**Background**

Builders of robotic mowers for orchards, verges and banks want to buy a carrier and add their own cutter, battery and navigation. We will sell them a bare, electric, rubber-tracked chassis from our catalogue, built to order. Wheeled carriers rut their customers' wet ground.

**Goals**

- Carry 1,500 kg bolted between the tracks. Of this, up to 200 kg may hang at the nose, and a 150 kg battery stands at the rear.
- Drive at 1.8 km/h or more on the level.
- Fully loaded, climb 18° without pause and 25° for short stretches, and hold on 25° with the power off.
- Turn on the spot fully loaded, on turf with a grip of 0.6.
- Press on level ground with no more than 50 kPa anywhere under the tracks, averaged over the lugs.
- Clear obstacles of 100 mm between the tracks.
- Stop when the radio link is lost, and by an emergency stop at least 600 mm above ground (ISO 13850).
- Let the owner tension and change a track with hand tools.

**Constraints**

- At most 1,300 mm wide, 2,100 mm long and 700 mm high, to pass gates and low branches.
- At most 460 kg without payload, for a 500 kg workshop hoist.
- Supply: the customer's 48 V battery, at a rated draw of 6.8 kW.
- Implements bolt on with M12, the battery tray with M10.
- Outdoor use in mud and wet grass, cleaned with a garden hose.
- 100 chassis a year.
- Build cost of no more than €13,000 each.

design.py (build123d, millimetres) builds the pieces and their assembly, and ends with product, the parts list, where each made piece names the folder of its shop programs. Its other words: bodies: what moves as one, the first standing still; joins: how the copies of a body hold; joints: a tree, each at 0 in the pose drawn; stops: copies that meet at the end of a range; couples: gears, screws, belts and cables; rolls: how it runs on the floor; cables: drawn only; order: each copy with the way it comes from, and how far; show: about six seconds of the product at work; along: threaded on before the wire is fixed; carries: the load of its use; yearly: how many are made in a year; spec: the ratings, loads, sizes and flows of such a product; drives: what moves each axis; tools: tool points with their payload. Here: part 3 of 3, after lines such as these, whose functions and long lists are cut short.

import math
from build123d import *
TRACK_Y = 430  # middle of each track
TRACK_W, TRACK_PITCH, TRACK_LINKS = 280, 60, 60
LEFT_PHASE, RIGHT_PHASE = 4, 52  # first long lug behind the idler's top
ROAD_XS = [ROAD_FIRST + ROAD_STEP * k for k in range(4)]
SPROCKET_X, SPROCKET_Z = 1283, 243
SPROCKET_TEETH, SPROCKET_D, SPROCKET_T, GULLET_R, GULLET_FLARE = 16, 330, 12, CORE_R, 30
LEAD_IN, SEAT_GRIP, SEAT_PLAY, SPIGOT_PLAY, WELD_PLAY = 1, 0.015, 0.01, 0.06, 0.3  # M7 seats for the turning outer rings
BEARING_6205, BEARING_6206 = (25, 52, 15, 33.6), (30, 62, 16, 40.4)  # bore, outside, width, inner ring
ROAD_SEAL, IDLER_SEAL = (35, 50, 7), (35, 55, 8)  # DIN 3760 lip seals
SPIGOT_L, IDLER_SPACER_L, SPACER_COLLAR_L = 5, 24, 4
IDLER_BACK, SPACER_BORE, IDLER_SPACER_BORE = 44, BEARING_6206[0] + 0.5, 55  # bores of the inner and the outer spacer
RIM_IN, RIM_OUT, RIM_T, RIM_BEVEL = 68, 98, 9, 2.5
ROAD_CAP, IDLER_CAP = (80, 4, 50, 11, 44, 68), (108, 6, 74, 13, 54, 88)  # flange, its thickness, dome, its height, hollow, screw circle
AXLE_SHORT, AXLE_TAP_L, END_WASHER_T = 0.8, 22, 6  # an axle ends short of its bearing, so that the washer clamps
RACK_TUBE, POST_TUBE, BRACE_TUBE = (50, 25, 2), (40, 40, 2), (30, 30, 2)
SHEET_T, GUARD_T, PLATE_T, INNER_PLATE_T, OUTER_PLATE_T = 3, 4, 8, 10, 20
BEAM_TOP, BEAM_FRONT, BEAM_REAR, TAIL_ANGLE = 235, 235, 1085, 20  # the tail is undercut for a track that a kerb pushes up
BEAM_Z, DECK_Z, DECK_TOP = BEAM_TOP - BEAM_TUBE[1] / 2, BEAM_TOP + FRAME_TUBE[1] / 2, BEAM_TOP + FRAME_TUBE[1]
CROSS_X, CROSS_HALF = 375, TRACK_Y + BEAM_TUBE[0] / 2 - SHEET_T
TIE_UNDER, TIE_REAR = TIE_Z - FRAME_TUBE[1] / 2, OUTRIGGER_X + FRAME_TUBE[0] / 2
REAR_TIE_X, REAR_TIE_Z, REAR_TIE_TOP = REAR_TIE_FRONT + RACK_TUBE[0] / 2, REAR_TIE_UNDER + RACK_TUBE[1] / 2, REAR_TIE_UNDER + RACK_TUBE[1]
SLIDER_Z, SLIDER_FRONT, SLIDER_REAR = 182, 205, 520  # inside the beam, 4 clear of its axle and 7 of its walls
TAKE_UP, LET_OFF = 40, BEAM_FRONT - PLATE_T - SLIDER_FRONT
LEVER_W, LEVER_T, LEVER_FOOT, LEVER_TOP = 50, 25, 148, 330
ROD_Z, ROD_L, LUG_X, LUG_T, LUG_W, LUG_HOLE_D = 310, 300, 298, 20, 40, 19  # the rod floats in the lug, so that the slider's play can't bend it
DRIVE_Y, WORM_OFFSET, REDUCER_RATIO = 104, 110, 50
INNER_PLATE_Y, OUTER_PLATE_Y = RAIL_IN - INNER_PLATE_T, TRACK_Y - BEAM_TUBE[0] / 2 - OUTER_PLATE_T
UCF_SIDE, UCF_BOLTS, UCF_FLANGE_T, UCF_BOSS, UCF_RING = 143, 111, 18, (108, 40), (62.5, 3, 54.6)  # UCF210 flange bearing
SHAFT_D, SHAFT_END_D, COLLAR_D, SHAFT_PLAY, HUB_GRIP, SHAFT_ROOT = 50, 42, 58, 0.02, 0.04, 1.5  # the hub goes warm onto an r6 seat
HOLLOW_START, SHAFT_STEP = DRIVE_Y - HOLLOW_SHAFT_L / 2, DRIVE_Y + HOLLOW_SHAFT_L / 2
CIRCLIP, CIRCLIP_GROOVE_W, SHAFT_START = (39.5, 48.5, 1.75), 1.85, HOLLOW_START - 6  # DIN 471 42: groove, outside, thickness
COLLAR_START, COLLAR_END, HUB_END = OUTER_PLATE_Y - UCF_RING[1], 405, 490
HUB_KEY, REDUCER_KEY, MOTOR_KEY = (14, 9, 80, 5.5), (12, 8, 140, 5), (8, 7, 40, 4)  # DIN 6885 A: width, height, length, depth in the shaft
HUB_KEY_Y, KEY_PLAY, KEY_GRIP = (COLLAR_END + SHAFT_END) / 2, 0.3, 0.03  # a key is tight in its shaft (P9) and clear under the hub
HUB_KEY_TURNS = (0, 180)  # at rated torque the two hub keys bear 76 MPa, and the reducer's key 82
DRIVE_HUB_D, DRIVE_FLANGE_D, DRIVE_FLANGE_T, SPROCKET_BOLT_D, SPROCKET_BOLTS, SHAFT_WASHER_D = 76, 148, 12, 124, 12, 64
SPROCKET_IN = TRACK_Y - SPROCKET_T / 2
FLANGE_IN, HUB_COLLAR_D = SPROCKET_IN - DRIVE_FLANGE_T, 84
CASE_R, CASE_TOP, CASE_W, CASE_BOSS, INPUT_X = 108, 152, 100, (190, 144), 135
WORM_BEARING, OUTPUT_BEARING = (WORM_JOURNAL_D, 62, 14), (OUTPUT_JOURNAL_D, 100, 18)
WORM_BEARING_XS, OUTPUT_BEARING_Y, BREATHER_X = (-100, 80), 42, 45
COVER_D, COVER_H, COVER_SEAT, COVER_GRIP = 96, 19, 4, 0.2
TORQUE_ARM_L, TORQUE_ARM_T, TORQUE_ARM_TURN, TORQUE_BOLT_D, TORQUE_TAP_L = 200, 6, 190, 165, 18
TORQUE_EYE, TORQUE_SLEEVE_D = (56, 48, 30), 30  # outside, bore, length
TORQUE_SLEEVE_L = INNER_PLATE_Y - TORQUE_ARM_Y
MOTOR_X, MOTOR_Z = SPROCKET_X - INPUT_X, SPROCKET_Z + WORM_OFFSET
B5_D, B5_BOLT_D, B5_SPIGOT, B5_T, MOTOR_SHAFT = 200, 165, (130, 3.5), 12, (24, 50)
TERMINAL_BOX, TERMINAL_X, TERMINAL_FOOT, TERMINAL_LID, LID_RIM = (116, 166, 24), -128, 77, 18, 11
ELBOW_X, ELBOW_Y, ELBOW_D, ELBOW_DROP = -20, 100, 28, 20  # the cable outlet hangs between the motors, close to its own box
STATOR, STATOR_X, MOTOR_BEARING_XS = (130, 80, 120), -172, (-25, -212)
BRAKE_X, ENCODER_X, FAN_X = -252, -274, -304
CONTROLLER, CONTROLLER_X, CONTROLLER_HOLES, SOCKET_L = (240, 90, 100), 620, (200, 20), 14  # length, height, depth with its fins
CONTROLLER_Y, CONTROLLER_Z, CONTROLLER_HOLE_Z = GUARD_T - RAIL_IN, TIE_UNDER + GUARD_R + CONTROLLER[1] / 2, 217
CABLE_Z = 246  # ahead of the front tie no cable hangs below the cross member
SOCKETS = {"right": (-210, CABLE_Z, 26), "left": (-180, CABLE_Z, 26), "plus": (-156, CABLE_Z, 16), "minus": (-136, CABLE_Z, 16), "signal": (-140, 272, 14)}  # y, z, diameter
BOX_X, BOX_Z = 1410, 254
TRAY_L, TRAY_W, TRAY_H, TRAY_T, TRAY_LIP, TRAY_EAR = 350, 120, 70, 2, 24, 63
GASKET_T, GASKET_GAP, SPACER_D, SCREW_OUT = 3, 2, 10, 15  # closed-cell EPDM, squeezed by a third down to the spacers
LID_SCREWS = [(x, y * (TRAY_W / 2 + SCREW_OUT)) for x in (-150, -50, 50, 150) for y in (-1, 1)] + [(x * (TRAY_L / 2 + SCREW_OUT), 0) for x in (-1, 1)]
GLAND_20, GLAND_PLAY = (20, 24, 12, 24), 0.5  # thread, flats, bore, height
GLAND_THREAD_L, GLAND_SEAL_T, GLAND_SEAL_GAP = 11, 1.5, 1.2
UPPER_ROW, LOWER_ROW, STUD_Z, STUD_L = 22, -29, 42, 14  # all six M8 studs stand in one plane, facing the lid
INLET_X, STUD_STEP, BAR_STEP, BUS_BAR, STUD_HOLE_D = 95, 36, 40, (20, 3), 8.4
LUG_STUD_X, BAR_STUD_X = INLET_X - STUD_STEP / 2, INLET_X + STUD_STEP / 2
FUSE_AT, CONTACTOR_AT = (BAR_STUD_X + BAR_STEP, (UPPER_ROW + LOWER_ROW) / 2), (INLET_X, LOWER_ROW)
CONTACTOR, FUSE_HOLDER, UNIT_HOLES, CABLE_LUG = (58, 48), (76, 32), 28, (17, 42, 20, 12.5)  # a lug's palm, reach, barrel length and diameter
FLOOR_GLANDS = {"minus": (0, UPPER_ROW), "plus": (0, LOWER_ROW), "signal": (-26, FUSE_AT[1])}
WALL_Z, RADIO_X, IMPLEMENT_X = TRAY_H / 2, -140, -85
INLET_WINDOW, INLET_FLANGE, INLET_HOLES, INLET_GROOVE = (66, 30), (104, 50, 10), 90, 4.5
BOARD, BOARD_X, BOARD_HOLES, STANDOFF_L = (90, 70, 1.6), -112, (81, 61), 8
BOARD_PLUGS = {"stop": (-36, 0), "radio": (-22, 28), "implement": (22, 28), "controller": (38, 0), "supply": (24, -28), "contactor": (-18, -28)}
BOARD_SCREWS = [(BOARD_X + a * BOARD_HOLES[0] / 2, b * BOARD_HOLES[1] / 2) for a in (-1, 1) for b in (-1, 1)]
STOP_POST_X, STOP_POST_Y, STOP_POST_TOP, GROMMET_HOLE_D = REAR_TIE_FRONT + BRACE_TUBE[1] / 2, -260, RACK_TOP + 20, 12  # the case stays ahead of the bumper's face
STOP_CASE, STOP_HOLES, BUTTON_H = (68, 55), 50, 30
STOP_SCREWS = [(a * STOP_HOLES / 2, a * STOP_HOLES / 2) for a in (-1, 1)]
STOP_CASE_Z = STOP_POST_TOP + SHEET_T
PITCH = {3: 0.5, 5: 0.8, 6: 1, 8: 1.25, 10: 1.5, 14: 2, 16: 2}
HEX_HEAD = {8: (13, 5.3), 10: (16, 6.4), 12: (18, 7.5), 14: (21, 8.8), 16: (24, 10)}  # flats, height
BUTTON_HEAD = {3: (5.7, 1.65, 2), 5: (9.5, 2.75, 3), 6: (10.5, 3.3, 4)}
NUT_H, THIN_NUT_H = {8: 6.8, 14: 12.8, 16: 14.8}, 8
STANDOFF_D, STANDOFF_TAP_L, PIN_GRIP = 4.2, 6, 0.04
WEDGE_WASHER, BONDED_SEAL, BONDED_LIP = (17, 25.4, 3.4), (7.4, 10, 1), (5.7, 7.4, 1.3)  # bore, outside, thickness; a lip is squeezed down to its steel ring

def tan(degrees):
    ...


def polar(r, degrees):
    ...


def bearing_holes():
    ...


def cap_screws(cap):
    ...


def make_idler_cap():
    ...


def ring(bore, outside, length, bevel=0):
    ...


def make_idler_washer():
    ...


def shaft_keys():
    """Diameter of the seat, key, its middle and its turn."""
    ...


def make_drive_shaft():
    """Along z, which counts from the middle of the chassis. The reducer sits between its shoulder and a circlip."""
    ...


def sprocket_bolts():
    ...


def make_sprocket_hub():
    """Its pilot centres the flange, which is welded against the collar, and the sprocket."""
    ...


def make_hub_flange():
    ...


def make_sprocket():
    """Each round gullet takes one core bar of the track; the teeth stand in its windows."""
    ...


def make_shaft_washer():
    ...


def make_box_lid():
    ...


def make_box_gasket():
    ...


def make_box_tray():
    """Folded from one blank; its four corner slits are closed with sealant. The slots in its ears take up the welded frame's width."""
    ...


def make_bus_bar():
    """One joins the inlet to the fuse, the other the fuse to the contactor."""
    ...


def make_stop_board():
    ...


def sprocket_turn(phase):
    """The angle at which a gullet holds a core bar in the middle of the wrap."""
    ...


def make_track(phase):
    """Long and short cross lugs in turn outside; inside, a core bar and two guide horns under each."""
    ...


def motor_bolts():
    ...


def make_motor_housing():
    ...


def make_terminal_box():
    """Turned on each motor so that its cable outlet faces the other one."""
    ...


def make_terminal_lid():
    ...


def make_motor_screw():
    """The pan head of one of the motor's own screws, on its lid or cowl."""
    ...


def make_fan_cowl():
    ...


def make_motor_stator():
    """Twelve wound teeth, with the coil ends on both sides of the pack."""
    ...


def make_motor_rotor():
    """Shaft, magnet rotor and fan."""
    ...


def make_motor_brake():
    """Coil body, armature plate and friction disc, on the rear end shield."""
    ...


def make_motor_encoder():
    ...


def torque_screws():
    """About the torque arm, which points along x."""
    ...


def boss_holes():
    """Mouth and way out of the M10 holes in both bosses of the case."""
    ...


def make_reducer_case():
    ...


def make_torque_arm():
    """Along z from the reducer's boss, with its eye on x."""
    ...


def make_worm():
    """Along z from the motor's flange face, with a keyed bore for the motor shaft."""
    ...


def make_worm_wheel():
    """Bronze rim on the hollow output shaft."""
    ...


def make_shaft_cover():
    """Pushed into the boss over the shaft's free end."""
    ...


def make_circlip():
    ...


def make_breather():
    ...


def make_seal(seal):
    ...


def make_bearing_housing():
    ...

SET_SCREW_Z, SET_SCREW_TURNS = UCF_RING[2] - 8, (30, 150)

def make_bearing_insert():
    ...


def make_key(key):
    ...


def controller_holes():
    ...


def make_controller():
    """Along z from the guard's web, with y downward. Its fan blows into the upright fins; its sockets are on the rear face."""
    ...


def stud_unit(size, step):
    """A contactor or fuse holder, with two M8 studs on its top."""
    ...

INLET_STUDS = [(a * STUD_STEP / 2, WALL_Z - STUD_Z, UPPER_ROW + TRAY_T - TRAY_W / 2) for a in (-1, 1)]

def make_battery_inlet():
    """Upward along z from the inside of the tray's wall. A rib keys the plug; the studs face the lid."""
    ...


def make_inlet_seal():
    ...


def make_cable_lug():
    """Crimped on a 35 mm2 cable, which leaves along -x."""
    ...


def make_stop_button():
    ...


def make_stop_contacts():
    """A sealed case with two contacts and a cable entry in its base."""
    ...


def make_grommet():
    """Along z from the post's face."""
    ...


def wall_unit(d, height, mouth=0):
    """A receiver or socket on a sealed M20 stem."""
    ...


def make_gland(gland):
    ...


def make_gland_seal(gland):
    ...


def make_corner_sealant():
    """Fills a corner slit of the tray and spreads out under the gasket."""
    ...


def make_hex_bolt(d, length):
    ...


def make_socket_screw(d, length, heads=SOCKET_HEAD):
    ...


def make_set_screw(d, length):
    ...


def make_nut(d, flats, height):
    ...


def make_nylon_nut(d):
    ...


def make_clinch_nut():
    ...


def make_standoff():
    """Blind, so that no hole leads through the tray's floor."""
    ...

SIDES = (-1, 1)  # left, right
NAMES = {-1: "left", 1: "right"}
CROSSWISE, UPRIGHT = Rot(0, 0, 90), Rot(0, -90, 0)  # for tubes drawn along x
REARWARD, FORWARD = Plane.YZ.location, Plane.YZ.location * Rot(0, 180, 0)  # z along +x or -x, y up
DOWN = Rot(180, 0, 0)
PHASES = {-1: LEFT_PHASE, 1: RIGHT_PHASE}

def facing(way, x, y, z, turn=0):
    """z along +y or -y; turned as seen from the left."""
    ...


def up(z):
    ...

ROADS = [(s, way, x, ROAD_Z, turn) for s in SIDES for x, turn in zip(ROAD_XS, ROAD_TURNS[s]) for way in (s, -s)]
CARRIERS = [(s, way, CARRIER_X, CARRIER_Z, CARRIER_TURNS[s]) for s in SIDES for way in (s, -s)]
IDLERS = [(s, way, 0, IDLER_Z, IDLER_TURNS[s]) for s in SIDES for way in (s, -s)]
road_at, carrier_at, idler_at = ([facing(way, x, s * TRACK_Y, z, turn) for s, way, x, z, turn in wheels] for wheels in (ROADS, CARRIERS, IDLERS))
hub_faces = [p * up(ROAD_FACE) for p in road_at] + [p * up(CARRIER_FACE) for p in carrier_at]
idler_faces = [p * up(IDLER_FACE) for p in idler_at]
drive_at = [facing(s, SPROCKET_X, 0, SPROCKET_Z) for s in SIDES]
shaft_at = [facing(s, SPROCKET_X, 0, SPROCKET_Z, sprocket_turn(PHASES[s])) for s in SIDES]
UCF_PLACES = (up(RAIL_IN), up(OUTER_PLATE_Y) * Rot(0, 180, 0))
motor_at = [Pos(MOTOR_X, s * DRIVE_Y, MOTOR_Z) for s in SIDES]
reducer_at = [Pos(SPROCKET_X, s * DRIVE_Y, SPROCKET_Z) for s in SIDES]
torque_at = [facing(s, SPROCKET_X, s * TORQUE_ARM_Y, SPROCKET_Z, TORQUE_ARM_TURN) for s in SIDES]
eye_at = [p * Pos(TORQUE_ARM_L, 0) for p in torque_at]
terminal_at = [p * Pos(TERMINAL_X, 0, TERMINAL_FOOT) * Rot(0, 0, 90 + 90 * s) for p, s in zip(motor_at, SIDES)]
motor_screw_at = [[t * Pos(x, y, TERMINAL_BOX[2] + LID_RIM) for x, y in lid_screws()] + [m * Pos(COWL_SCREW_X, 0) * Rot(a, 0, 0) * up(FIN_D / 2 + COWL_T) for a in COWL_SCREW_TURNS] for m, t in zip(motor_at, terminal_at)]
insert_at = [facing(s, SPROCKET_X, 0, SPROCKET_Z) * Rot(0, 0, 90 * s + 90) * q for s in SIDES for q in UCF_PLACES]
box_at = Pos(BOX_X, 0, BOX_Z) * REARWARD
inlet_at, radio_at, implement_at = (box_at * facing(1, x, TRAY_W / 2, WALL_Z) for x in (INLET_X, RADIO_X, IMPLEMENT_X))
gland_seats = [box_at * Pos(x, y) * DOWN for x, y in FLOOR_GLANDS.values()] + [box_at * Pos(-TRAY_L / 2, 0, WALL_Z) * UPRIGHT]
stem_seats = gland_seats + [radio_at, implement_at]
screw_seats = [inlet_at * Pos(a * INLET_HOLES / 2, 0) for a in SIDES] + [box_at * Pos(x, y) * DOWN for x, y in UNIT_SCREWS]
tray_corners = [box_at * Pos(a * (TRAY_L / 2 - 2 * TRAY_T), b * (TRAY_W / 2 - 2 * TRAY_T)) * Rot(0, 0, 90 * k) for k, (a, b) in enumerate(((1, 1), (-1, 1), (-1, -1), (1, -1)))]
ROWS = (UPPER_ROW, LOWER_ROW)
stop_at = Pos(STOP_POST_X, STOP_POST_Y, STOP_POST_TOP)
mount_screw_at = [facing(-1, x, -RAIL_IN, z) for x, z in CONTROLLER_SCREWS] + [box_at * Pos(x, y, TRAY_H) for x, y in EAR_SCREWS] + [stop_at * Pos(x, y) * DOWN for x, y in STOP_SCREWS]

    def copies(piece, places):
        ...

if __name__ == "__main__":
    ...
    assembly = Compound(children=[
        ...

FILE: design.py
        *copies(make_seal(IDLER_SEAL), [p * up(IDLER_BACK + LEAD_IN) for p in idler_at]),  # Idler seal
        *copies(make_idler_washer(), [p * up(-SPIGOT_L) for p in idler_faces]),  # Idler washer
        *copies(make_idler_cap(), idler_faces),  # Idler cap
        *copies(make_hex_bolt(10, 20), [p * up(END_WASHER_T - SPIGOT_L) for p in hub_faces + idler_faces]),  # Axle bolt
        *copies(make_socket_screw(6, 14, BUTTON_HEAD), [p * Pos(x, y, cap[1]) for faces, cap in ((hub_faces, ROAD_CAP), (idler_faces, IDLER_CAP)) for p in faces for x, y in cap_screws(cap)]),  # Cap screw

        Pos(0, -TRACK_Y, 0) * make_track(LEFT_PHASE),  # Left track-1
        Pos(0, TRACK_Y, 0) * make_track(RIGHT_PHASE),  # Right track-1
        *copies(make_drive_shaft(), shaft_at),  # Drive shaft
        *copies(make_sprocket_hub(), shaft_at),  # Sprocket hub
        *copies(make_hub_flange(), [p * up(FLANGE_IN) for p in shaft_at]),  # Hub flange
        *copies(make_sprocket(), [p * up(SPROCKET_IN) for p in shaft_at]),  # Sprocket
        *copies(make_socket_screw(10, 25), [p * Pos(x, y, SPROCKET_IN + SPROCKET_T) for p in shaft_at for x, y in sprocket_bolts()]),  # Sprocket screw
        *copies(make_shaft_washer(), [p * up(HUB_END) for p in shaft_at]),  # Shaft washer
        *copies(ring(*WEDGE_WASHER), [p * up(HUB_END + PLATE_T) for p in shaft_at] + [p * up(TORQUE_SLEEVE_L + INNER_PLATE_T) for p in eye_at]),  # Lock washer
        *copies(make_hex_bolt(16, 35), [p * up(HUB_END + PLATE_T + WEDGE_WASHER[2]) for p in shaft_at]),  # Shaft bolt
        *copies(make_key(HUB_KEY), [p * Rot(0, 0, turn) * Pos(SHAFT_D / 2 - HUB_KEY[3], 0, HUB_KEY_Y) * Rot(0, 90, 0) for p in shaft_at for turn in HUB_KEY_TURNS]),  # Hub key
        *copies(make_key(REDUCER_KEY), [p * Pos(SHAFT_END_D / 2 - REDUCER_KEY[3], 0, DRIVE_Y) * Rot(0, 90, 0) for p in shaft_at]),  # Reducer key
        *copies(make_bearing_housing(), [p * q for p in drive_at for q in UCF_PLACES]),  # Bearing housing
        *copies(make_bearing_insert(), insert_at),  # Bearing insert
        *copies(make_set_screw(10, 10), [p * up(SET_SCREW_Z) * Rot(0, 0, a) * Rot(0, 90, 0) * up((SHAFT_D - SHAFT_PLAY) / 2 + 10) for p in insert_at for a in SET_SCREW_TURNS]),  # Set screw
        *copies(make_hex_bolt(14, 50), [p * Pos(x, y, INNER_PLATE_Y) * DOWN for p in drive_at for x, y in bearing_holes()]),  # Inner bearing bolt
        *copies(make_hex_bolt(14, 60), [p * Pos(x, y, OUTER_PLATE_Y + OUTER_PLATE_T) for p in drive_at for x, y in bearing_holes()]),  # Outer bearing bolt
        *copies(make_nylon_nut(14), [p * q * Pos(x, y, UCF_FLANGE_T) for p in drive_at for q in UCF_PLACES for x, y in bearing_holes()]),  # Bearing nut
        *copies(make_circlip(), [p * up(HOLLOW_START - CIRCLIP[2]) for p in shaft_at]),  # Circlip

        *copies(make_reducer_case(), reducer_at),  # Reducer case
        *copies(make_torque_arm(), torque_at),  # Torque arm
        *copies(ring(TORQUE_SLEEVE_D, *TORQUE_EYE[1:]), eye_at),  # Torque bush
        *copies(ring(16, TORQUE_SLEEVE_D, TORQUE_SLEEVE_L, LEAD_IN / 2), eye_at),  # Torque sleeve
        *copies(make_socket_screw(10, 20), [p * Pos(x, y, TORQUE_ARM_T) for p in torque_at for x, y in torque_screws()]),  # Torque arm screw
        *copies(make_hex_bolt(16, 35), [p * up(TORQUE_SLEEVE_L + INNER_PLATE_T + WEDGE_WASHER[2]) for p in eye_at]),  # Torque bolt
        *copies(make_worm(), [p * REARWARD * Rot(0, 0, 90) for p in motor_at]),  # Worm
        *copies(make_worm_wheel(), [p * up(DRIVE_Y) for p in shaft_at]),  # Worm wheel
        *copies(ring(*WORM_BEARING), [p * Pos(x, 0, WORM_OFFSET) * REARWARD for p in reducer_at for x in WORM_BEARING_XS]),  # Worm bearing
        *copies(ring(*OUTPUT_BEARING), [p * facing(way, 0, way * OUTPUT_BEARING_Y, 0) for p in reducer_at for way in SIDES]),  # Output bearing
        *copies(make_breather(), [p * Pos(BREATHER_X, 0, CASE_TOP) for p in reducer_at]),  # Breather
        *copies(make_shaft_cover(), [facing(-s, SPROCKET_X, s * (DRIVE_Y - CASE_BOSS[1] / 2 + COVER_SEAT), SPROCKET_Z) for s in SIDES]),  # Shaft cover
        *copies(make_motor_housing(), motor_at),  # Motor housing
        *copies(make_terminal_box(), terminal_at),  # Terminal box
        *copies(make_terminal_lid(), [p * up(TERMINAL_BOX[2]) for p in terminal_at]),  # Terminal lid
        *copies(make_motor_screw(), [p for places in motor_screw_at for p in places]),  # Motor screw
        *copies(make_fan_cowl(), motor_at),  # Fan cowl
        *copies(make_motor_stator(), motor_at),  # Motor stator
        *copies(make_motor_rotor(), motor_at),  # Motor rotor
        *copies(ring(*BEARING_6205[:3]), [p * Pos(x, 0, 0) * REARWARD for p in motor_at for x in MOTOR_BEARING_XS]),  # Motor bearing
        *copies(make_motor_brake(), [p * Pos(BRAKE_X, 0, 0) * REARWARD for p in motor_at]),  # Motor brake
        *copies(make_motor_encoder(), [p * Pos(BRAKE_X, 0, 0) * FORWARD for p in motor_at]),  # Motor encoder
        *copies(make_key(MOTOR_KEY), [p * Pos(MOTOR_SHAFT[1] / 2, 0, MOTOR_SHAFT[0] / 2 - MOTOR_KEY[3]) for p in motor_at]),  # Motor key
        *copies(make_hex_bolt(10, 25), [p * Pos(-B5_T, y, z) * FORWARD for p in motor_at for y, z in motor_bolts()]),  # Motor bolt

        facing(1, CONTROLLER_X, CONTROLLER_Y, CONTROLLER_Z) * make_controller(),  # Motor controller-1
        box_at * make_box_tray(),  # Box tray-1
        *copies(make_corner_sealant(), tray_corners),  # Corner sealant
        *copies(make_clinch_nut(), [box_at * Pos(x, y, TRAY_H - TRAY_T) * DOWN for x, y in LID_SCREWS]),  # Lid nut
        box_at * up(TRAY_H + (GASKET_GAP - GASKET_T) / 2) * make_box_gasket(),  # Box gasket-1
        *copies(ring(6.4, SPACER_D, GASKET_GAP), [box_at * Pos(x, y, TRAY_H) for x, y in LID_SCREWS]),  # Gasket spacer
        box_at * up(TRAY_H + GASKET_GAP) * make_box_lid(),  # Box lid-1
        *copies(make_socket_screw(6, 12, BUTTON_HEAD), [box_at * Pos(x, y, TRAY_H + GASKET_GAP + SHEET_T) for x, y in LID_SCREWS]),  # Tray screw
        inlet_at * up(-TRAY_T) * make_battery_inlet(),  # Battery inlet-1
        inlet_at * up(-TRAY_T - GLAND_SEAL_GAP) * make_inlet_seal(),  # Inlet seal-1
        box_at * Pos(*CONTACTOR_AT, TRAY_T) * stud_unit(CONTACTOR, STUD_STEP),  # Contactor-1
        box_at * Pos(*FUSE_AT, TRAY_T) * CROSSWISE * stud_unit(FUSE_HOLDER, UPPER_ROW - LOWER_ROW),  # Main fuse-1
        *copies(make_bus_bar(), [box_at * Pos(BAR_STUD_X + BAR_STEP / 2, y, STUD_Z) for y in ROWS]),  # Bus bar
        *copies(make_cable_lug(), [box_at * Pos(LUG_STUD_X, y, STUD_Z) for y in ROWS]),  # Cable lug
        *copies(make_nut(8, HEX_HEAD[8][0], NUT_H[8]), [box_at * Pos(x, y, STUD_Z + BUS_BAR[1]) for x in (LUG_STUD_X, BAR_STUD_X, FUSE_AT[0]) for y in ROWS]),  # Stud nut
        *copies(ring(*BONDED_SEAL), screw_seats),  # Screw seal
        *copies(ring(*BONDED_LIP), [p * up((BONDED_SEAL[2] - BONDED_LIP[2]) / 2) for p in screw_seats]),  # Screw seal lip
        *copies(make_socket_screw(5, 10, BUTTON_HEAD), [p * up(BONDED_SEAL[2]) for p in screw_seats]),  # Unit screw
        box_at * Pos(BOARD_X, 0, STANDOFF_L) * make_stop_board(),  # Stop board-1
        *copies(make_standoff(), [box_at * Pos(x, y) for x, y in BOARD_SCREWS]),  # Standoff
        *copies(make_socket_screw(3, 6, BUTTON_HEAD), [box_at * Pos(x, y, STANDOFF_L + BOARD[2]) for x, y in BOARD_SCREWS]),  # Board screw
        *copies(make_gland(GLAND_20), [p * up(GLAND_SEAL_GAP) for p in gland_seats]),  # Small gland
        *copies(make_gland_seal(GLAND_20), [p * up(GLAND_SEAL_GAP / 2) for p in stem_seats]),  # Small gland seal
        *copies(make_nut(GLAND_20[0], GLAND_20[1], 5), [p * up(-TRAY_T) * DOWN for p in stem_seats]),  # Small gland nut
        radio_at * up(GLAND_SEAL_GAP) * wall_unit(48, 18),  # Radio receiver-1
        implement_at * up(GLAND_SEAL_GAP) * wall_unit(26, 14, 12),  # Implement socket-1
        *copies(make_socket_screw(5, 12, BUTTON_HEAD), mount_screw_at),  # Mount screw
        Pos(STOP_POST_X - BRACE_TUBE[1] / 2, STOP_POST_Y, BOX_Z) * FORWARD * make_grommet(),  # Post grommet-1
        stop_at * up(SHEET_T) * make_stop_contacts(),  # Stop contacts-1
        stop_at * up(SHEET_T + STOP_CASE[1]) * make_stop_button(),  # Stop button-1
    ])


# ================================================================ product
S235, S355, BLACK, ZINC = "mild steel S235", "structural steel S355", "#18191b paint", "zinc steel"
BLUE, GREY, BLACK_PLASTIC = "#1f4a86 paint", "#8d949b paint", "black plastic"

MADE = {
    (S355, BLACK): ["Side beam", "Cross member", "Mount rail", "Nose bar", "Mount bar", "Main rail", "Outrigger", "Front tie", "Rear tie", "Carrier post", "Saddle", "Slider", "Guide plate", "Guide pin", "Beam strap", "Road axle",
                    "Carrier axle", "Idler axle", "Tension lug", "Tension lever", "Idler cheek", "Inner drive plate", "Outer drive plate", "Idler hub", "Sprocket hub", "Hub flange", "Gusset", "Idler disc",
                    "Guide stud", "Beam strip", "Skid plate", "Controller guard", "Mount gusset", "Shaft washer", "Drive bridge"],
    (S235, BLACK): ["Rack post", "Rack end bar", "Rack middle bar", "Rack side", "Rack brace", "Beam cap", "Frame cap", "Rail cap", "Rack cap", "Stop post", "Stop plate", "Idler rim", "Nose ballast"],
    (S235, "steel"): ["Idler inner spacer", "Idler outer spacer"],
    (S355, "steel"): ["Wheel washer", "Idler washer"],
    ("cast iron", BLACK): ["Road wheel", "Carrier roller"],
    ("steel C45", BLACK): ["Sprocket"],
    ("alloy steel 42CrMo4", "blackened steel"): ["Drive shaft"],
    ("aluminium 6061-T6", BLACK): ["Wheel cap", "Idler cap"],
    ("aluminium 5052-H32", BLACK): ["Box tray", "Box lid"],
    ("copper", "tin"): ["Bus bar"],
    ("foam", "black rubber"): ["Box gasket"],
    ("FR4", "green plastic"): ["Stop board"],
}
# Bolts, screws and the rod are grade 8.8 or better; those in tapped holes are set with medium threadlocker. Axle bolts are drawn up to 30 N m, shaft bolts to 100
STANDARD = {
    "Tension rod": f"ROD M16x{ROD_L}", "Jam nut": "ISO4035 M16", "Tension nut": "ISO4032 M16", "Axle bolt": "ISO4017 M10x20", "Cap screw": "ISO7380 M6x14",
    "Sprocket screw": "ISO4762 M10x25", "Shaft bolt": "ISO4017 M16x35", "Set screw": "ISO4026 M10x10", "Inner bearing bolt": "ISO4017 M14x50", "Outer bearing bolt": "ISO4017 M14x60", "Bearing nut": "ISO7040 M14",
    "Torque arm screw": "ISO4762 M10x20", "Torque bolt": "ISO4017 M16x35", "Motor bolt": "ISO4017 M10x25", "Ballast bolt": "ISO4017 M12x70",
    "Lid nut": "CLINCH M6", "Tray screw": "ISO7380 M6x12", "Unit screw": "ISO7380 M5x10", "Mount screw": "ISO7380 M5x12", "Board screw": "ISO7380 M3x6", "Stud nut": "ISO4032 M8",
}
BLACKENED = ("Tension rod", "Jam nut", "Tension nut", "Sprocket screw", "Set screw")
TRACK = "rubber track 280 x 60 x 60 links, steel cords and iron cores"
MOTOR = "brushless motor 48 V, 3 kW from 1500 to 1800 rpm, 19 N m, 38 N m peak, frame 90 B5, with encoder and 16 N m spring brake"
REDUCER = "worm reducer size 110, 50:1, 660 N m, 750 at half speed, 1300 momentary, aluminium case, IEC 90 B5 input, 42 mm hollow output"
TORQUE_ARM = "torque arm 200 for a size 110 worm gear, with a bonded rubber bush on an M16 sleeve"
HUB_UNIT = "sealed double-row angular contact ball bearing DAC30550032-2RS, 30 x 55 x 32"
UCF = "flange bearing unit UCF210"
BONDED = "bonded sealing washer M5, 5.7 x 10 x 1"


def thread(d, start, end, pitch=None, male=False):
    return {"male": male, "d": d, "pitch": pitch or PITCH[d], "from": list(start), "to": list(end)}


def base_threads(points):
    return [thread(5, (x, y, 0), (x, y, 10)) for x, y in points]


def unit(name, material, finish, grams, threads=()):
    return {"bought": name, "material": material, "finish": finish, "grams": grams, **({"threads": list(threads)} if threads else {})}


def stud_threads(step):
    top = STUD_Z - TRAY_T
    return base_threads([(a * UNIT_HOLES / 2, 0) for a in SIDES]) + [thread(8, (a * step / 2, 0, top), (a * step / 2, 0, top + STUD_L), male=True) for a in SIDES]


STEM = [thread(GLAND_20[0], (0, 0, 0), (0, 0, -GLAND_THREAD_L), 1.5, True)]
UNITS = {
    "Left track": unit(TRACK, "rubber NR", "#25272a rubber", 38000),
    "Right track": unit(TRACK, "rubber NR", "#25272a rubber", 38000),
    "Idler bearing inner": unit("ball bearing 6206-2RS C3, 30 x 62 x 16", "bearing steel 100Cr6", "steel", 60),
    "Idler bearing outer": unit("ball bearing 6206-2RS C3, 30 x 62 x 16", "bearing steel 100Cr6", "steel", 140),
    "Wheel bearing inner": unit(HUB_UNIT, "bearing steel 100Cr6", "steel", 110),
    "Wheel bearing outer": unit(HUB_UNIT, "bearing steel 100Cr6", "steel", 170),
    "Wheel seal": unit("shaft seal DIN 3760 35 x 50 x 7", "rubber NBR", "black rubber", 14),
    "Idler seal": unit("shaft seal DIN 3760 35 x 55 x 8", "rubber NBR", "black rubber", 20),
    "Stop pin": unit("slotted spring pin ISO 8752 12 x 60", "spring steel", "blackened steel", 33),
    "Lock washer": unit("wedge-locking washer pair M16, 17 x 25.4 x 3.4", "steel C45", ZINC, 7),
    "Circlip": unit("circlip DIN 471 42 x 1.75", "spring steel", "blackened steel", 7) | {"flexible": True},
    "Gasket spacer": unit("steel spacer 6.4 x 10 x 2", S235, ZINC, 0.7),
    "Screw seal": unit(BONDED, S235, ZINC, 0.3),
    "Screw seal lip": unit(BONDED, "rubber NBR", "black rubber", 0.03),
    "Standoff": unit("blind self-clinching standoff M3 x 8", "stainless steel 303", "steel", 0.5, [thread(3, (0, 0, STANDOFF_L), (0, 0, STANDOFF_L - STANDOFF_TAP_L))]),
    "Hub key": unit("parallel key DIN 6885 A 14 x 9 x 80", "steel C45", "steel", 76),
    "Reducer key": unit("parallel key DIN 6885 A 12 x 8 x 140", "steel C45", "steel", 104),
    "Motor key": unit("parallel key DIN 6885 A 8 x 7 x 40", "steel C45", "steel", 17),
    "Bearing housing": unit(UCF, "cast iron", BLACK, 2000),
    "Bearing insert": unit(UCF, "bearing steel 100Cr6", "steel", 500, [thread(10, (*polar(UCF_RING[0] / 2, a), SET_SCREW_Z), (*polar(SHAFT_D / 2, a), SET_SCREW_Z)) for a in SET_SCREW_TURNS]),
    "Reducer case": unit(REDUCER, "aluminium A380", GREY, 9800, [thread(10, (-INPUT_X, y, z + WORM_OFFSET), (B5_T - INPUT_X, y, z + WORM_OFFSET)) for y, z in motor_bolts()]
                         + [thread(10, (x, y, z), (x, y - way * TORQUE_TAP_L, z)) for (x, y, z), way in boss_holes()]),  # with its oil
    "Torque arm": unit(TORQUE_ARM, S235, ZINC, 1200),
    "Torque bush": unit(TORQUE_ARM, "rubber NR", "black rubber", 40),
    "Torque sleeve": unit(TORQUE_ARM, S355, ZINC, 175, [thread(16, (0, 0, TORQUE_SLEEVE_L), (0, 0, 0))]),
    "Worm": unit(REDUCER, "case-hardening steel 16MnCr5", "steel", 1500),
    "Worm wheel": unit(REDUCER, "phosphor bronze", "bronze", 8400),
    "Worm bearing": unit(REDUCER, "bearing steel 100Cr6", "steel", 200),
    "Output bearing": unit(REDUCER, "bearing steel 100Cr6", "steel", 440),
    "Shaft cover": unit("push-in end cover 96 x 19", "rubber NBR", "black rubber", 45),
    "Breather": unit(REDUCER, "PA6", BLACK_PLASTIC, 20),
    "Motor housing": unit(MOTOR, "aluminium A380", BLUE, 4000),
    "Terminal box": unit(MOTOR, "aluminium A380", BLUE, 350),
    "Motor screw": unit(MOTOR, S235, ZINC, 1.5),
    "Terminal lid": unit(MOTOR, "aluminium A380", BLUE, 300),
    "Fan cowl": unit(MOTOR, "steel DC01", BLUE, 600),
    "Motor stator": unit(MOTOR, "electrical steel M400-50A", "copper", 6800),
    "Motor rotor": unit(MOTOR, "steel C45", "blackened steel", 4900),
    "Motor bearing": unit(MOTOR, "bearing steel 100Cr6", "steel", 130),
    "Motor brake": unit(MOTOR, S235, ZINC, 1800),
    "Motor encoder": unit(MOTOR, "aluminium 6061-T6", BLACK_PLASTIC, 120),
    "Corner sealant": unit("neutral-cure silicone sealant", "silicone", "black rubber", 2),
    "Motor controller": unit("two-channel brushless controller 48 V, 2 x 80 A, 2 x 160 A peak, IP67, on a fan-cooled heat sink of 0.15 K/W, with keyed plugs, encoder inputs, brake outputs and precharge", "aluminium 6063-T6", "aluminium", 3000,
                             base_threads(controller_holes())),
    "Contactor": unit("sealed DC contactor 250 A, coil 48 V 6 W, with a mirror contact", "PBT-GF30 V0", BLACK_PLASTIC, 330, stud_threads(STUD_STEP)),
    "Main fuse": unit("fuse holder 58 V, with a bolt-down fuse 200 A and a tap fused at 3 A", "PBT-GF30 V0", "red plastic", 110, stud_threads(UPPER_ROW - LOWER_ROW)),
    "Battery inlet": unit("keyed two-pole bulkhead battery socket 48 V 200 A, IP67", "PC V0", "grey plastic", 200,
                          [thread(5, (a * INLET_HOLES / 2, 0, 0), (a * INLET_HOLES / 2, 0, 1.5 - INLET_FLANGE[2])) for a in SIDES] + [thread(8, (x, y, z), (x, y - STUD_L, z), male=True) for x, y, z in INLET_STUDS]),
    "Inlet seal": unit("flange seal for the battery socket", "rubber EPDM", "black rubber", 1),
    "Cable lug": unit("crimp lug 35 mm2 x M8", "copper", "tin", 18),
    "Stop button": unit("latching emergency stop button, 22 mm, IP67", "PA6", "red plastic", 40, [thread(22, (0, 0, 0), (0, 0, -14), 1, True)]),  # IEC 60947-5-1 operator
    "Stop contacts": unit("switch case for a 22 mm button, IP67, with two normally closed contacts 48 V 3 A", "PA6", "yellow plastic", 130, [thread(22, (0, 0, STOP_CASE[1]), (0, 0, STOP_CASE[1] - 14), 1), *base_threads(STOP_SCREWS)]),
    "Post grommet": unit("grommet 12 x 6.5 for a 2 mm wall", "rubber EPDM", "black rubber", 1),
    "Radio receiver": unit("radio receiver 2.4 GHz 5 V, IP67, on an M20 stem; it sends no frames without a link", "ASA", BLACK_PLASTIC, 45, STEM),
    "Implement socket": unit("five-pole M12 socket 48 V 2 A, IP67, on an M20 stem", "PA6", BLACK_PLASTIC, 15, STEM),
    "Small gland": unit("cable gland M20 x 1.5, IP68", "PA6", BLACK_PLASTIC, 15, STEM),
    "Small gland seal": unit("sealing washer for an M20 gland", "rubber EPDM", "black rubber", 1),
    "Small gland nut": unit("gland lock nut M20 x 1.5", "PA6", BLACK_PLASTIC, 3, [thread(GLAND_20[0], (0, 0, 0), (0, 0, 5), 1.5)]),
}
pieces = {name: {"folder": name.lower().replace(" ", "_"), "material": material, "finish": finish} for (material, finish), names in MADE.items() for name in names}
pieces |= {name: {"bought": size, "finish": "blackened steel" if name in BLACKENED else ZINC} for name, size in STANDARD.items()} | UNITS
pieces["Tension lever"]["threads"] = [thread(16, (0, 0, 0), (0, 0, LEVER_T))]

bodies, joins, joints, couples, stops, drives, order = {"frame": []}, [], [], [], [], [], []
ABOVE, BELOW, AHEAD, BEHIND = [0, 0, 1], [0, 0, -1], [-1, 0, 0], [1, 0, 0]
ROLL_AXIS = [0, -1, 0]  # positive drives forward


def nth(name, k, count=1):
    """The k-th set of that many copies, counted from 0."""
    return [f"{name}-{k * count + n + 1}" for n in range(count)]


def put(names, way=None, travel=None):
    return {"put": list(names), **({"from": list(way), "travel": travel} if way else {})}


def put_by(names, *path):
    return {"put": list(names), "path": [list(move) for move in path]}


def join(kind, one, others):
    joins.extend([one, other, kind] for other in others)


def weld(steps, name, way, travel, *onto):
    """A MAG seam to each piece that it is laid against."""
    steps.append(put([name], way, travel))
    join("weld", name, onto)


def across(way, length=1):
    return [0, way * length, 0]


# Frame: tacked in a jig, with a mandrel through the four drive plates, welded, then powder coated. The weld beads are left undrawn
order.append(put(["Cross member-1"]))
for i, s in enumerate(SIDES):
    beam, post, rail, saddle, outrigger = (nth(name, i)[0] for name in ("Side beam", "Carrier post", "Main rail", "Saddle", "Outrigger"))
    steps = [put([beam])]
    for name in nth("Road axle", i, 4) + nth("Guide pin", i, 2):
        weld(steps, name, across(s), 140, beam)
    for stud, strip, way in zip(nth("Guide stud", i, 2), nth("Beam strip", i, 2), SIDES):
        weld(steps, stud, across(way), 90, beam)
        weld(steps, strip, across(way), 90, beam)
    weld(steps, f"Guide plate-{i + 1}", AHEAD, 30, beam)
    weld(steps, f"Beam cap-{i + 1}", BEHIND, 30, beam)
    for name in nth("Beam strap", i, 2):
        weld(steps, name, across(s), 90, beam)
    weld(steps, f"Outer drive plate-{i + 1}", across(-s), 100, beam)
    weld(steps, post, ABOVE, 30, beam)
    weld(steps, f"Carrier axle-{i + 1}", across(s), 200, post)
    weld(steps, f"Rail cap-{i + 3}", ABOVE, 30, post)
    order += [{"group": f"{NAMES[s]} beam", "steps": steps}, put([f"@{NAMES[s]} beam"], across(s), 160)]
    join("weld", beam, ["Cross member-1"])
    weld(order, f"Frame cap-{i + 1}", across(s), 100, "Cross member-1")
    weld(order, saddle, ABOVE, 130, beam, "Cross member-1")
    weld(order, f"Tension lug-{i + 1}", ABOVE, 80, saddle)
    weld(order, rail, ABOVE, 130, "Cross member-1")
    weld(order, f"Rail cap-{i + 1}", BEHIND, 220, rail)
    weld(order, outrigger, ABOVE, 130, rail, beam)
    weld(order, f"Frame cap-{i + 3}", across(s), 120, outrigger)
    weld(order, f"Inner drive plate-{i + 1}", ABOVE, 240, rail)
    weld(order, f"Drive bridge-{i + 1}", BEHIND, 130, f"Inner drive plate-{i + 1}", f"Outer drive plate-{i + 1}")  # a fillet all round at each end
    weld(order, f"Mount rail-{i + 1}", ABOVE, 130, "Cross member-1")
    weld(order, f"Mount gusset-{i + 1}", BELOW, 150, "Cross member-1", f"Mount rail-{i + 1}", rail)
weld(order, "Mount bar-1", ABOVE, 130, "Mount rail-1", "Mount rail-2")
weld(order, "Nose bar-1", ABOVE, 130, "Mount rail-1", "Mount rail-2")
steps = [put(["Front tie-1"])]
for i, s in enumerate(SIDES):
    weld(steps, f"Frame cap-{i + 5}", across(s), 30, "Front tie-1")
order += [{"group": "front tie", "steps": steps}, put(["@front tie"], BELOW, 150)]
join("weld", "Front tie-1", ["Main rail-1", "Main rail-2", "Inner drive plate-1", "Inner drive plate-2"])
for k in range(4):
    weld(order, f"Gusset-{k + 1}", ABOVE, 80, "Front tie-1", f"Main rail-{k // 2 + 1}")
weld(order, "Rear tie-1", BEHIND, 80, "Inner drive plate-1", "Inner drive plate-2")
for i, s in enumerate(SIDES):
    weld(order, f"Rack cap-{i + 5}", across(s), 30, "Rear tie-1")
weld(order, "Skid plate-1", BELOW, 100, "Front tie-1", "Rear tie-1")
weld(order, "Controller guard-1", BELOW, 170, "Cross member-1", "Main rail-1", "Front tie-1")
weld(order, "Stop post-1", ABOVE, 180, "Rear tie-1")
weld(order, "Stop plate-1", ABOVE, 30, "Stop post-1")
for k in range(4):
    weld(order, f"Rack post-{k + 1}", ABOVE, 100, f"Main rail-{k % 2 + 1}")
for i in range(2):
    weld(order, f"Rack brace-{i + 1}", ABOVE, 240, f"Rack post-{i + 3}")
weld(order, "Rack end bar-1", ABOVE, 40, "Rack post-1", "Rack post-2")
for i in range(2):
    weld(order, f"Rack side-{i + 1}", ABOVE, 40, "Rack end bar-1", f"Rack post-{i + 3}", f"Rack brace-{i + 1}")
weld(order, "Rack middle bar-1", ABOVE, 40, "Rack side-1", "Rack side-2")
weld(order, "Rack end bar-2", ABOVE, 40, "Rack side-1", "Rack side-2")
for k in range(4):
    weld(order, f"Rack cap-{k + 1}", across(SIDES[k % 2]), 30, f"Rack end bar-{k // 2 + 1}")


# The controller goes on while a driver still reaches its screws between rail and beam
order += [put_by(["Motor controller-1"], across(1, 20), [0, 0, 400]), put_by(nth("Mount screw", 0, 4), across(-1, 60), [0, 0, -200])]


def wheel(name, spec, hub, kind, k, screw_set, on, steps, spaced=False):
    """Seal and bearings are pressed into the hub; the wheel turns on its own hinge and follows the track. Gives the steps that close it on its axle, the cap on flange sealant."""
    s, way, x, z, _ = spec
    out = across(way)
    inner, outer = (nth(f"{kind} bearing {part}", k, 1 + spaced) for part in ("inner", "outer"))
    inner_spacer, outer_spacer = (nth(f"{kind} {part} spacer", k) * spaced for part in ("inner", "outer"))
    seal, washer, cap, bolt, screws = nth(f"{kind} seal", k), nth(f"{kind} washer", k), nth(f"{kind} cap", k), nth("Axle bolt", screw_set), nth("Cap screw", screw_set, 3)
    steps += [put(seal, across(-way), 15), put([inner[0], outer[0]], out, 70)]
    if spaced:
        steps += [put(outer_spacer, out, 55), put(inner_spacer, out, 55), put([inner[1], outer[1]], out, 30)]
    join("press", hub[0], outer + seal)
    bodies[name] = hub + outer + seal + outer_spacer + cap + screws
    bodies[on] += inner + inner_spacer + washer + bolt
    joints.append({"name": name, "type": "hinge", "on": on, "moves": name, "at": [x, s * TRACK_Y + way * (RIM_IN + RIM_OUT) / 2, z], "axis": ROLL_AXIS})
    couples.append({"follows": name, "drive": f"{NAMES[s]} track", "between": [hub[-1], f"Sprocket-{SIDES.index(s) + 1}"], "belt": f"{NAMES[s].title()} track-1"})
    return {"group": name, "steps": steps}, [put(washer, out, 20), put(bolt, out, 35), put(cap, out, 20), put(screws, out, 25)]


def place_name(spec, what):
    return f"{NAMES[spec[0]]} {'outer' if spec[0] == spec[1] else 'inner'} {what}"


# Road wheels and carrier rollers, with the frame on stands
for k, spec in enumerate(ROADS + CARRIERS):
    road = k < len(ROADS)
    name = place_name(spec, f"road wheel {ROAD_XS.index(spec[2]) + 1}" if road else "carrier roller")
    hub = nth("Road wheel", k) if road else nth("Carrier roller", k - len(ROADS))
    group, closing = wheel(name, spec, hub, "Wheel", k, k, "frame", [put(hub)])
    order += [group, put_by([f"@{name}"], across(spec[1], 41), [0, 0, -200 if road else 300]), *closing]

# Idlers on their sliders. The tension nut jacks the rod off the lug, 2 mm a turn, against the track's pull; the lock nut is then jammed against it.
outer_idlers = {}
NUT_DEGREES = 360 / PITCH[16]  # for each mm
for i, s in enumerate(SIDES):
    side, y = NAMES[s], s * TRACK_Y
    slider, lever, rod, jam, axle_name, lug = (nth(name, i)[0] for name in ("Slider", "Tension lever", "Tension rod", "Jam nut", "Idler axle", "Tension lug"))
    cheeks, stop_pin, nuts = nth("Idler cheek", i, 2), nth("Stop pin", i), nth("Tension nut", i, 2)
    bodies[f"{side} slider"] = [slider, lever, rod, jam, axle_name, *cheeks]
    backed_off = {f"{side} {name}": -LET_OFF * NUT_DEGREES for name in ("lock nut", "tension nut")}
    joints.append({"name": f"{side} tension", "type": "slide", "on": "frame", "moves": f"{side} slider", "at": [BEAM_FRONT, y, SLIDER_Z], "axis": AHEAD, "range": [-LET_OFF, TAKE_UP], "after": backed_off, "holds_by": [nuts[0], lug]})
    stops += [{"joint": f"{side} tension", "at": -LET_OFF, "between": [lever, f"Guide plate-{i + 1}"]}, {"joint": f"{side} tension", "at": TAKE_UP, "between": [slider, *stop_pin]}]
    for k, (nut, (name, degrees)) in enumerate(zip(nuts[::-1], backed_off.items())):
        bodies[name] = [nut]
        joints.append({"name": name, "type": "screw", "on": f"{side} slider", "moves": name, "at": [LUG_X, y, ROD_Z], "axis": BEHIND, "pitch": PITCH[16], "range": [degrees, 0], "holds_by": nuts,
                       **({"after": {f"{side} lock nut": degrees}} if k else {})})
    steps = [put([slider])]
    weld(steps, lever, AHEAD, 30, slider)  # a single-bevel seam through the slider's wall, ground flush, so that the lever can close on the guide plate
    for cheek, way in zip(cheeks, (s, -s)):
        weld(steps, cheek, across(way), 30, lever)
    weld(steps, axle_name, across(s), 160, *cheeks)
    steps += [put([rod], AHEAD, 520), put([jam], BEHIND, 290), put(nuts[1:], BEHIND, 230), put(nuts[:1], BEHIND, 210)]
    for k in (2 * i, 2 * i + 1):
        spec, (hub, disc, rim) = IDLERS[k], (nth(f"Idler {part}", k)[0] for part in ("hub", "disc", "rim"))
        shell = [put([hub])]
        weld(shell, disc, across(spec[1]), 20, hub)
        weld(shell, rim, across(-spec[1]), 80, disc)
        name = place_name(spec, "idler")
        group, closing = wheel(name, spec, [hub, disc, rim], "Idler", k, len(hub_faces) + k, f"{side} slider", shell, True)
        fitting = [group, put([f"@{name}"], across(spec[1]), 110), *closing]
        if spec[1] == s:
            outer_idlers[s] = fitting
        else:
            steps += fitting
    order += [{"group": f"{side} tensioner", "steps": steps}, put([f"@{side} tensioner"], AHEAD, 900), put(stop_pin, across(s), 150)]
    join("press", f"Side beam-{i + 1}", stop_pin)

# Drives. The flange bearings align themselves on the shaft before their nuts are drawn up; the reducer follows the shaft, and its torque bolt goes in last
GEAR_LIFT = REAR_TIE_TOP + 1 + CASE_R - SPROCKET_Z
for i, s in enumerate(SIDES):
    side, y, out = NAMES[s], s * DRIVE_Y, across(s)
    housings, inserts, set_screws = nth("Bearing housing", i, 2), nth("Bearing insert", i, 2), nth("Set screw", i, 4)
    shaft, hub, sprocket, worm, worm_wheel, rotor, case = (nth(name, i)[0] for name in ("Drive shaft", "Sprocket hub", "Sprocket", "Worm", "Worm wheel", "Motor rotor", "Reducer case"))
    keys, motor_key, end = nth("Reducer key", i) + nth("Hub key", i, 2), nth("Motor key", i), [nth(name, i)[0] for name in ("Shaft washer", "Lock washer", "Shaft bolt", "Circlip")]
    reducer = [worm, worm_wheel, case] + [n for name, count in (("Breather", 1), ("Worm bearing", 2), ("Output bearing", 2)) for n in nth(name, i, count)]
    motor = [rotor] + [n for name in ("Motor housing", "Terminal box", "Terminal lid", "Fan cowl", "Motor stator", "Motor brake", "Motor encoder") for n in nth(name, i)] + nth("Motor bearing", i, 2) + nth("Motor screw", i, len(motor_screw_at[i]))
    bodies[f"{side} sprocket"] = [shaft, hub, sprocket, worm_wheel, *keys, *inserts, *set_screws, *end, *nth("Hub flange", i), *nth("Sprocket screw", i, SPROCKET_BOLTS)]
    bodies[f"{side} rotor"] = [rotor, worm, *motor_key]
    join("press", shaft, [*keys, hub])
    join("press", rotor, motor_key)
    join("press", case, nth("Shaft cover", i))
    joints += [{"name": f"{side} track", "type": "hinge", "on": "frame", "moves": f"{side} sprocket", "at": [SPROCKET_X, s * TRACK_Y, SPROCKET_Z], "axis": ROLL_AXIS},
               {"name": f"{side} rotor", "type": "hinge", "on": "frame", "moves": f"{side} rotor", "at": [MOTOR_X, y, MOTOR_Z], "axis": BEHIND}]
    couples.append({"follows": f"{side} rotor", "drive": f"{side} track", "ratio": REDUCER_RATIO, "between": [worm, worm_wheel], "unit": True})
    # Up to 30 rpm, 19 N m x 50 x 0.76 is 720 N m, of which the reducer is rated for 660; the top speed of 36 rpm is 2.1 km/h. From rest, 38 x 50 x 0.48 is 900, and the controller allows no more
    # At full load a track takes 145 N m on the level, 650 on a bank of 21 degrees and 840 on one of 30; to pivot, 645 at a grip of 0.6 and 710 at 0.68
    # The brake and the worm's friction stop it with 16 x 50 / 0.68 = 1180 N m, under the reducer's momentary 1300; standing on 30 degrees takes 715
    drives.append({"joint": f"{side} track", "by": [f"Motor stator-{i + 1}", rotor], "rated": 660, "peak": 900, "speed": 1800 * 6 / REDUCER_RATIO, "brake": True})
    key_ways = [polar(1, sprocket_turn(PHASES[s]) + turn) for *_, turn in shaft_keys()]
    order += [put([housings[0], inserts[0]], BELOW, 250), put(nth("Inner bearing bolt", i, 4), across(-s), 70), put_by(nth("Bearing nut", 2 * i, 4), across(s, 45), [300, 0, 0]),
              put([housings[1], inserts[1]], BELOW, 250), put(nth("Outer bearing bolt", i, 4), out, 70), put_by(nth("Bearing nut", 2 * i + 1, 4), across(-s, 26), [250, 0, 0]),
              {"group": f"{side} motor", "steps": [put(motor), put(motor_key, ABOVE, 110)]},
              {"group": f"{side} gear motor", "steps": [
                  put(reducer), put([f"@{side} motor"], AHEAD, 60), put_by(nth("Motor bolt", i, 4)[:2], [-26, 0, 0], [0, 0, 80]), put_by(nth("Motor bolt", i, 4)[2:], [-26, 0, 0], [0, 0, -80]),
                  put([nth(f"Torque {part}", i)[0] for part in ("arm", "bush", "sleeve")], out, 60), put(nth("Torque arm screw", i, 8), out, 60)]},
              put_by([f"@{side} gear motor"], [0, 0, GEAR_LIFT], [720, 0, 0]),
              {"group": f"{side} shaft", "steps": [put([shaft])] + [put([key], [x, 0, z], 20) for key, (x, z) in zip(keys, key_ways)]},
              put([f"@{side} shaft"], out, 560), put_by(nth("Circlip", i), across(-s, 12), [300, 0, 0]), put_by(nth("Shaft cover", i), across(-s, COVER_H - 2), [300, 0, 0])]
    order += [put([screw], [way * math.cos(math.radians(30)), 0, 0.5], 100 if way > 0 else 60) for screw, way in zip(set_screws, (-s, s, s, -s))]
    order += [put_by(names, across(s, 45), [0, 0, -200]) for names in (nth("Lock washer", i + 2), nth("Torque bolt", i))]

# Control box. It is filled and wired on the bench, with the leads to the controller in its glands, and screwed to the drive plates. Every fuse, stud and plug faces its lid
join("press", "Box tray-1", nth("Standoff", 0, 4) + nth("Lid nut", 0, len(LID_SCREWS)))
join("glue", "Box tray-1", nth("Corner sealant", 0, 4))
steps = [put(["Box tray-1"]), put(nth("Standoff", 0, 4), AHEAD, 20), put(nth("Lid nut", 0, len(LID_SCREWS)), AHEAD, 80), {"put": nth("Corner sealant", 0, 4), "in_place": "poured"}]
for k, (stem, way) in enumerate(zip(nth("Small gland", 0, 4) + ["Radio receiver-1", "Implement socket-1"], [AHEAD] * 3 + [across(-1), ABOVE, ABOVE])):
    steps += [put(nth("Small gland seal", k), way, 70), put([stem], way, 70), put_by(nth("Small gland nut", k), [-12 * v for v in way], [90, 0, 0])]
steps += [{"group": "inlet", "steps": [put(["Battery inlet-1"]), put(["Inlet seal-1"], ABOVE, 30)]}, put_by(["@inlet"], [0, 0, -28], [90, 0, 0]), put(["Contactor-1", "Main fuse-1"], BEHIND, 90)]
for first, count, way in ((0, 1, ABOVE), (1, 2, AHEAD)):
    seals, lips, screws = ([n for k in range(first, first + count) for n in nth(name, k, 2)] for name in ("Screw seal", "Screw seal lip", "Unit screw"))
    steps += [put(seals + lips, way, 40), put(screws, way, 40)]
steps += [put(nth("Bus bar", 0, 2) + nth("Cable lug", 0, 2), BEHIND, 50), put(nth("Stud nut", 0, 6), BEHIND, 50), put(["Stop board-1"], BEHIND, 80), put(nth("Board screw", 0, 4), BEHIND, 80)]
order += [{"group": "control box", "steps": steps}, put(["@control box"], BEHIND, 140), put(nth("Mount screw", 1, 4), BEHIND, 50),
          put_by(["Post grommet-1"], [-10, 0, 0], across(-1, 60)), put(["Stop contacts-1"], ABOVE, 30), put(nth("Mount screw", 4, 2), BELOW, 30), put(["Stop button-1"], ABOVE, 30),
          *[put(nth(name, 0, count), BEHIND, 50) for name, count in (("Box gasket", 1), ("Gasket spacer", len(LID_SCREWS)), ("Box lid", 1), ("Tray screw", len(LID_SCREWS)))]]

# Sprockets and tracks. With the slider retracted and the idler's outer half off, a track is hooked on the teeth and pushed on from the side.
for i, s in enumerate(SIDES):
    steps = [put(nth("Sprocket hub", i))]
    weld(steps, f"Hub flange-{i + 1}", across(s), 70, f"Sprocket hub-{i + 1}")
    order += [{"group": f"{NAMES[s]} hub", "steps": steps}, put([f"@{NAMES[s]} hub"], across(s), 130)]
    order += [put(nth(name, i, count), across(s), 130) for name, count in (("Sprocket", 1), ("Sprocket screw", SPROCKET_BOLTS), ("Shaft washer", 1), ("Lock washer", 1), ("Shaft bolt", 1))]
    order.append({"put": [f"{NAMES[s].title()} track-1"], "in_place": "wound"})
    order += outer_idlers[s]
order += [put(["Nose ballast-1"], ABOVE, 150), put(nth("Ballast bolt", 0, 2), BELOW, 90)]


def cable(d, colour, *points):
    """Straight from point to point, with a bend of three diameters' radius at each corner."""
    points = [Vector(point) for point in points]
    runs = [(b - a).normalized() for a, b in zip(points, points[1:])]
    way = [(points[0], runs[0])]
    for corner, before, after in zip(points[1:], runs, runs[1:]):
        reach = 3 * d * tan(before.get_angle(after) / 2)
        way += [(corner - before * reach, before), (corner + after * reach, after)]
    way.append((points[-1], runs[-1]))
    return {"d": d, "finish": f"{colour} rubber", "through": [["frame", [round(v, 2) for v in point], [round(v, 3) for v in heading]] for point, heading in way]}


def in_box(x, y, z):
    return BOX_X + z, x, BOX_Z + y


def from_plug(name, z, shift=0):
    """Up from a plug of the stop board to that height in the box."""
    x, y = BOARD_PLUGS[name]
    return [in_box(BOARD_X + x + shift, y, height) for height in (STANDOFF_L + BOARD[2], z)]


def to_socket(name, bend_x):
    y, z, _ = SOCKETS[name]
    return [(bend_x, y, z), (CONTROLLER_X + CONTROLLER[0] / 2 + SOCKET_L, y, z)]


# Electrics. The user's 48 V battery, with its own protection, stands on the rack; its lead drops into the inlet, ahead of the bumper
# 48 V power, 142 A rated and 284 A peak: inlet, bus bar, 200 A fuse, bus bar, 250 A contactor, 35 mm2 to the controller. The controller sheds 200 W in the open air, 30 K above it; the box holds 20 W
# 48 V control, 0.2 A: the holder's 3 A tap and the stop board's 2 A fuse. The stop button and the radio each stop the machine in two ways:
#   the button's first contact, or the processor, drops the contactor; its second contact, or a timer on the receiver's frames, drops a relay that cuts the controller's key input and the implement's enable.
#   Either way the spring brakes close. The processor reads both contacts, the key and the contactor's mirror contact, and doesn't restart if they disagree
# 5 V, 0.5 A: the board's regulator feeds its processor, timer and relay and the receiver
# Implement socket: a potential-free enable contact, which opens at every stop, and a serial line for the mower or a navigation computer
# Each motor: 71 A rated and 142 A peak from its controller channel by a hybrid cable with 3 x 16 mm2 and screened cores for the encoder (5 V) and the brake (48 V, 0.5 A). Its fan is on its own shaft
cables = []
for s, lane, jog in ((-1, -140, 905), (1, -162, 925)):  # along the front tie's top, then forward over the guard
    x, y = MOTOR_X + TERMINAL_X - s * ELBOW_X, s * (DRIVE_Y - ELBOW_Y)
    cables.append(cable(20, "black", (x, y, MOTOR_Z + TERMINAL_FOOT - ELBOW_DROP), (x, y, CABLE_Z), (x, lane, CABLE_Z), (jog, lane, CABLE_Z), *to_socket(NAMES[s], jog - 90)))
for name, colour, lane, jog in (("plus", "red", 25, 955), ("minus", "black", 41, 949)):  # between the reducers, above the skid
    x, y = FLOOR_GLANDS[name]
    z = STUD_Z + CABLE_LUG[3] / 2
    cables.append(cable(11, colour, in_box(LUG_STUD_X - CABLE_LUG[1], y, z), in_box(x, y, z), (MOTOR_X, x, BOX_Z + y), (TIE_REAR + 35, lane, CABLE_Z), (jog, lane, CABLE_Z), *to_socket(name, 785)))
x, y = FLOOR_GLANDS["signal"]
cables.append(cable(7, "grey", *from_plug("controller", 45), in_box(x, y, 45), in_box(x, y, -35), in_box(0, y, -65), (MOTOR_X, 0, BOX_Z + y), (TIE_REAR + 35, 56, CABLE_Z), (944, 56, CABLE_Z), (810, -86, CABLE_Z), *to_socket("signal", 775)))
cables.append(cable(6, "yellow", *from_plug("stop", WALL_Z), in_box(-TRAY_L / 2 - GLAND_20[3] - 4, 0, WALL_Z),
                    *[(STOP_POST_X + x, STOP_POST_Y, z) for x, z in ((-38, BOX_Z), (8, BOX_Z), (8, STOP_POST_TOP - 90), (0, STOP_POST_TOP - 40), (0, STOP_CASE_Z))]))
for name, x in (("radio", RADIO_X), ("implement", IMPLEMENT_X)):
    cables.append(cable(4, "black", *from_plug(name, WALL_Z), in_box(x, TRAY_W / 2 + GLAND_SEAL_GAP - GLAND_THREAD_L, WALL_Z)))
cables.append(cable(4, "blue", *from_plug("contactor", 32), in_box(-60, -45, 32), in_box(INLET_X - CONTACTOR[0] / 2, -45, 32)))
for colour, shift, start, end_z, z in (("red", 1.25, FUSE_AT, STUD_Z, TRAY_H - 9), ("black", -1.25, (LUG_STUD_X, UPPER_ROW), STUD_Z + STUD_L, TRAY_H - 5)):  # the board's supply crosses above the studs
    cables.append(cable(2, colour, *from_plug("supply", z, shift), in_box(*start, z), in_box(*start, end_z)))

# Of that load the mount's nose takes an implement of 200 kg and the rack a battery of 150 kg, with which the otherwise empty chassis and its ballast stand on 33 degrees
PAYLOAD_KG, NOSE_KG, RACK_KG = 1500, 200, 150
product = {
    "name": "Rubber-tracked robot chassis",
    "yearly": 100,
    "pieces": pieces,
    "bodies": bodies,
    "joins": joins,
    "joints": joints,
    "stops": stops,
    "couples": couples,
    "drives": drives,
    "rolls": {"along": AHEAD, "wheels": [["left track", "Sprocket-1"], ["right track", "Sprocket-2"]]},
    "tools": [{"on": "Cross member-1", "at": [CROSS_X, 0, DECK_TOP], "payload_kg": PAYLOAD_KG}],
    "carries": [{"on": on, "newtons": round(kg * 9.81)} for on, kg in (
        (["Cross member-1", *nth("Mount rail", 0, 2), *nth("Main rail", 0, 2)], PAYLOAD_KG), (["Nose bar-1", "Mount bar-1"], NOSE_KG), (["Rack middle bar-1", *nth("Rack end bar", 0, 2), *nth("Rack side", 0, 2)], RACK_KG))],
    "cables": cables,
    "order": order,
    "show": [{"move": {"roll": 1200}, "seconds": 2.5}, {"move": {"roll": -400}, "seconds": 3}, {"move": {"roll": 0}, "seconds": 1}],
    "spec": {"size": [None, 2 * TRACK_Y + TRACK_W, STOP_CASE_Z + STOP_CASE[1] + BUTTON_H], "grams": 451000, "volts": 48, "watts": 6800},
}
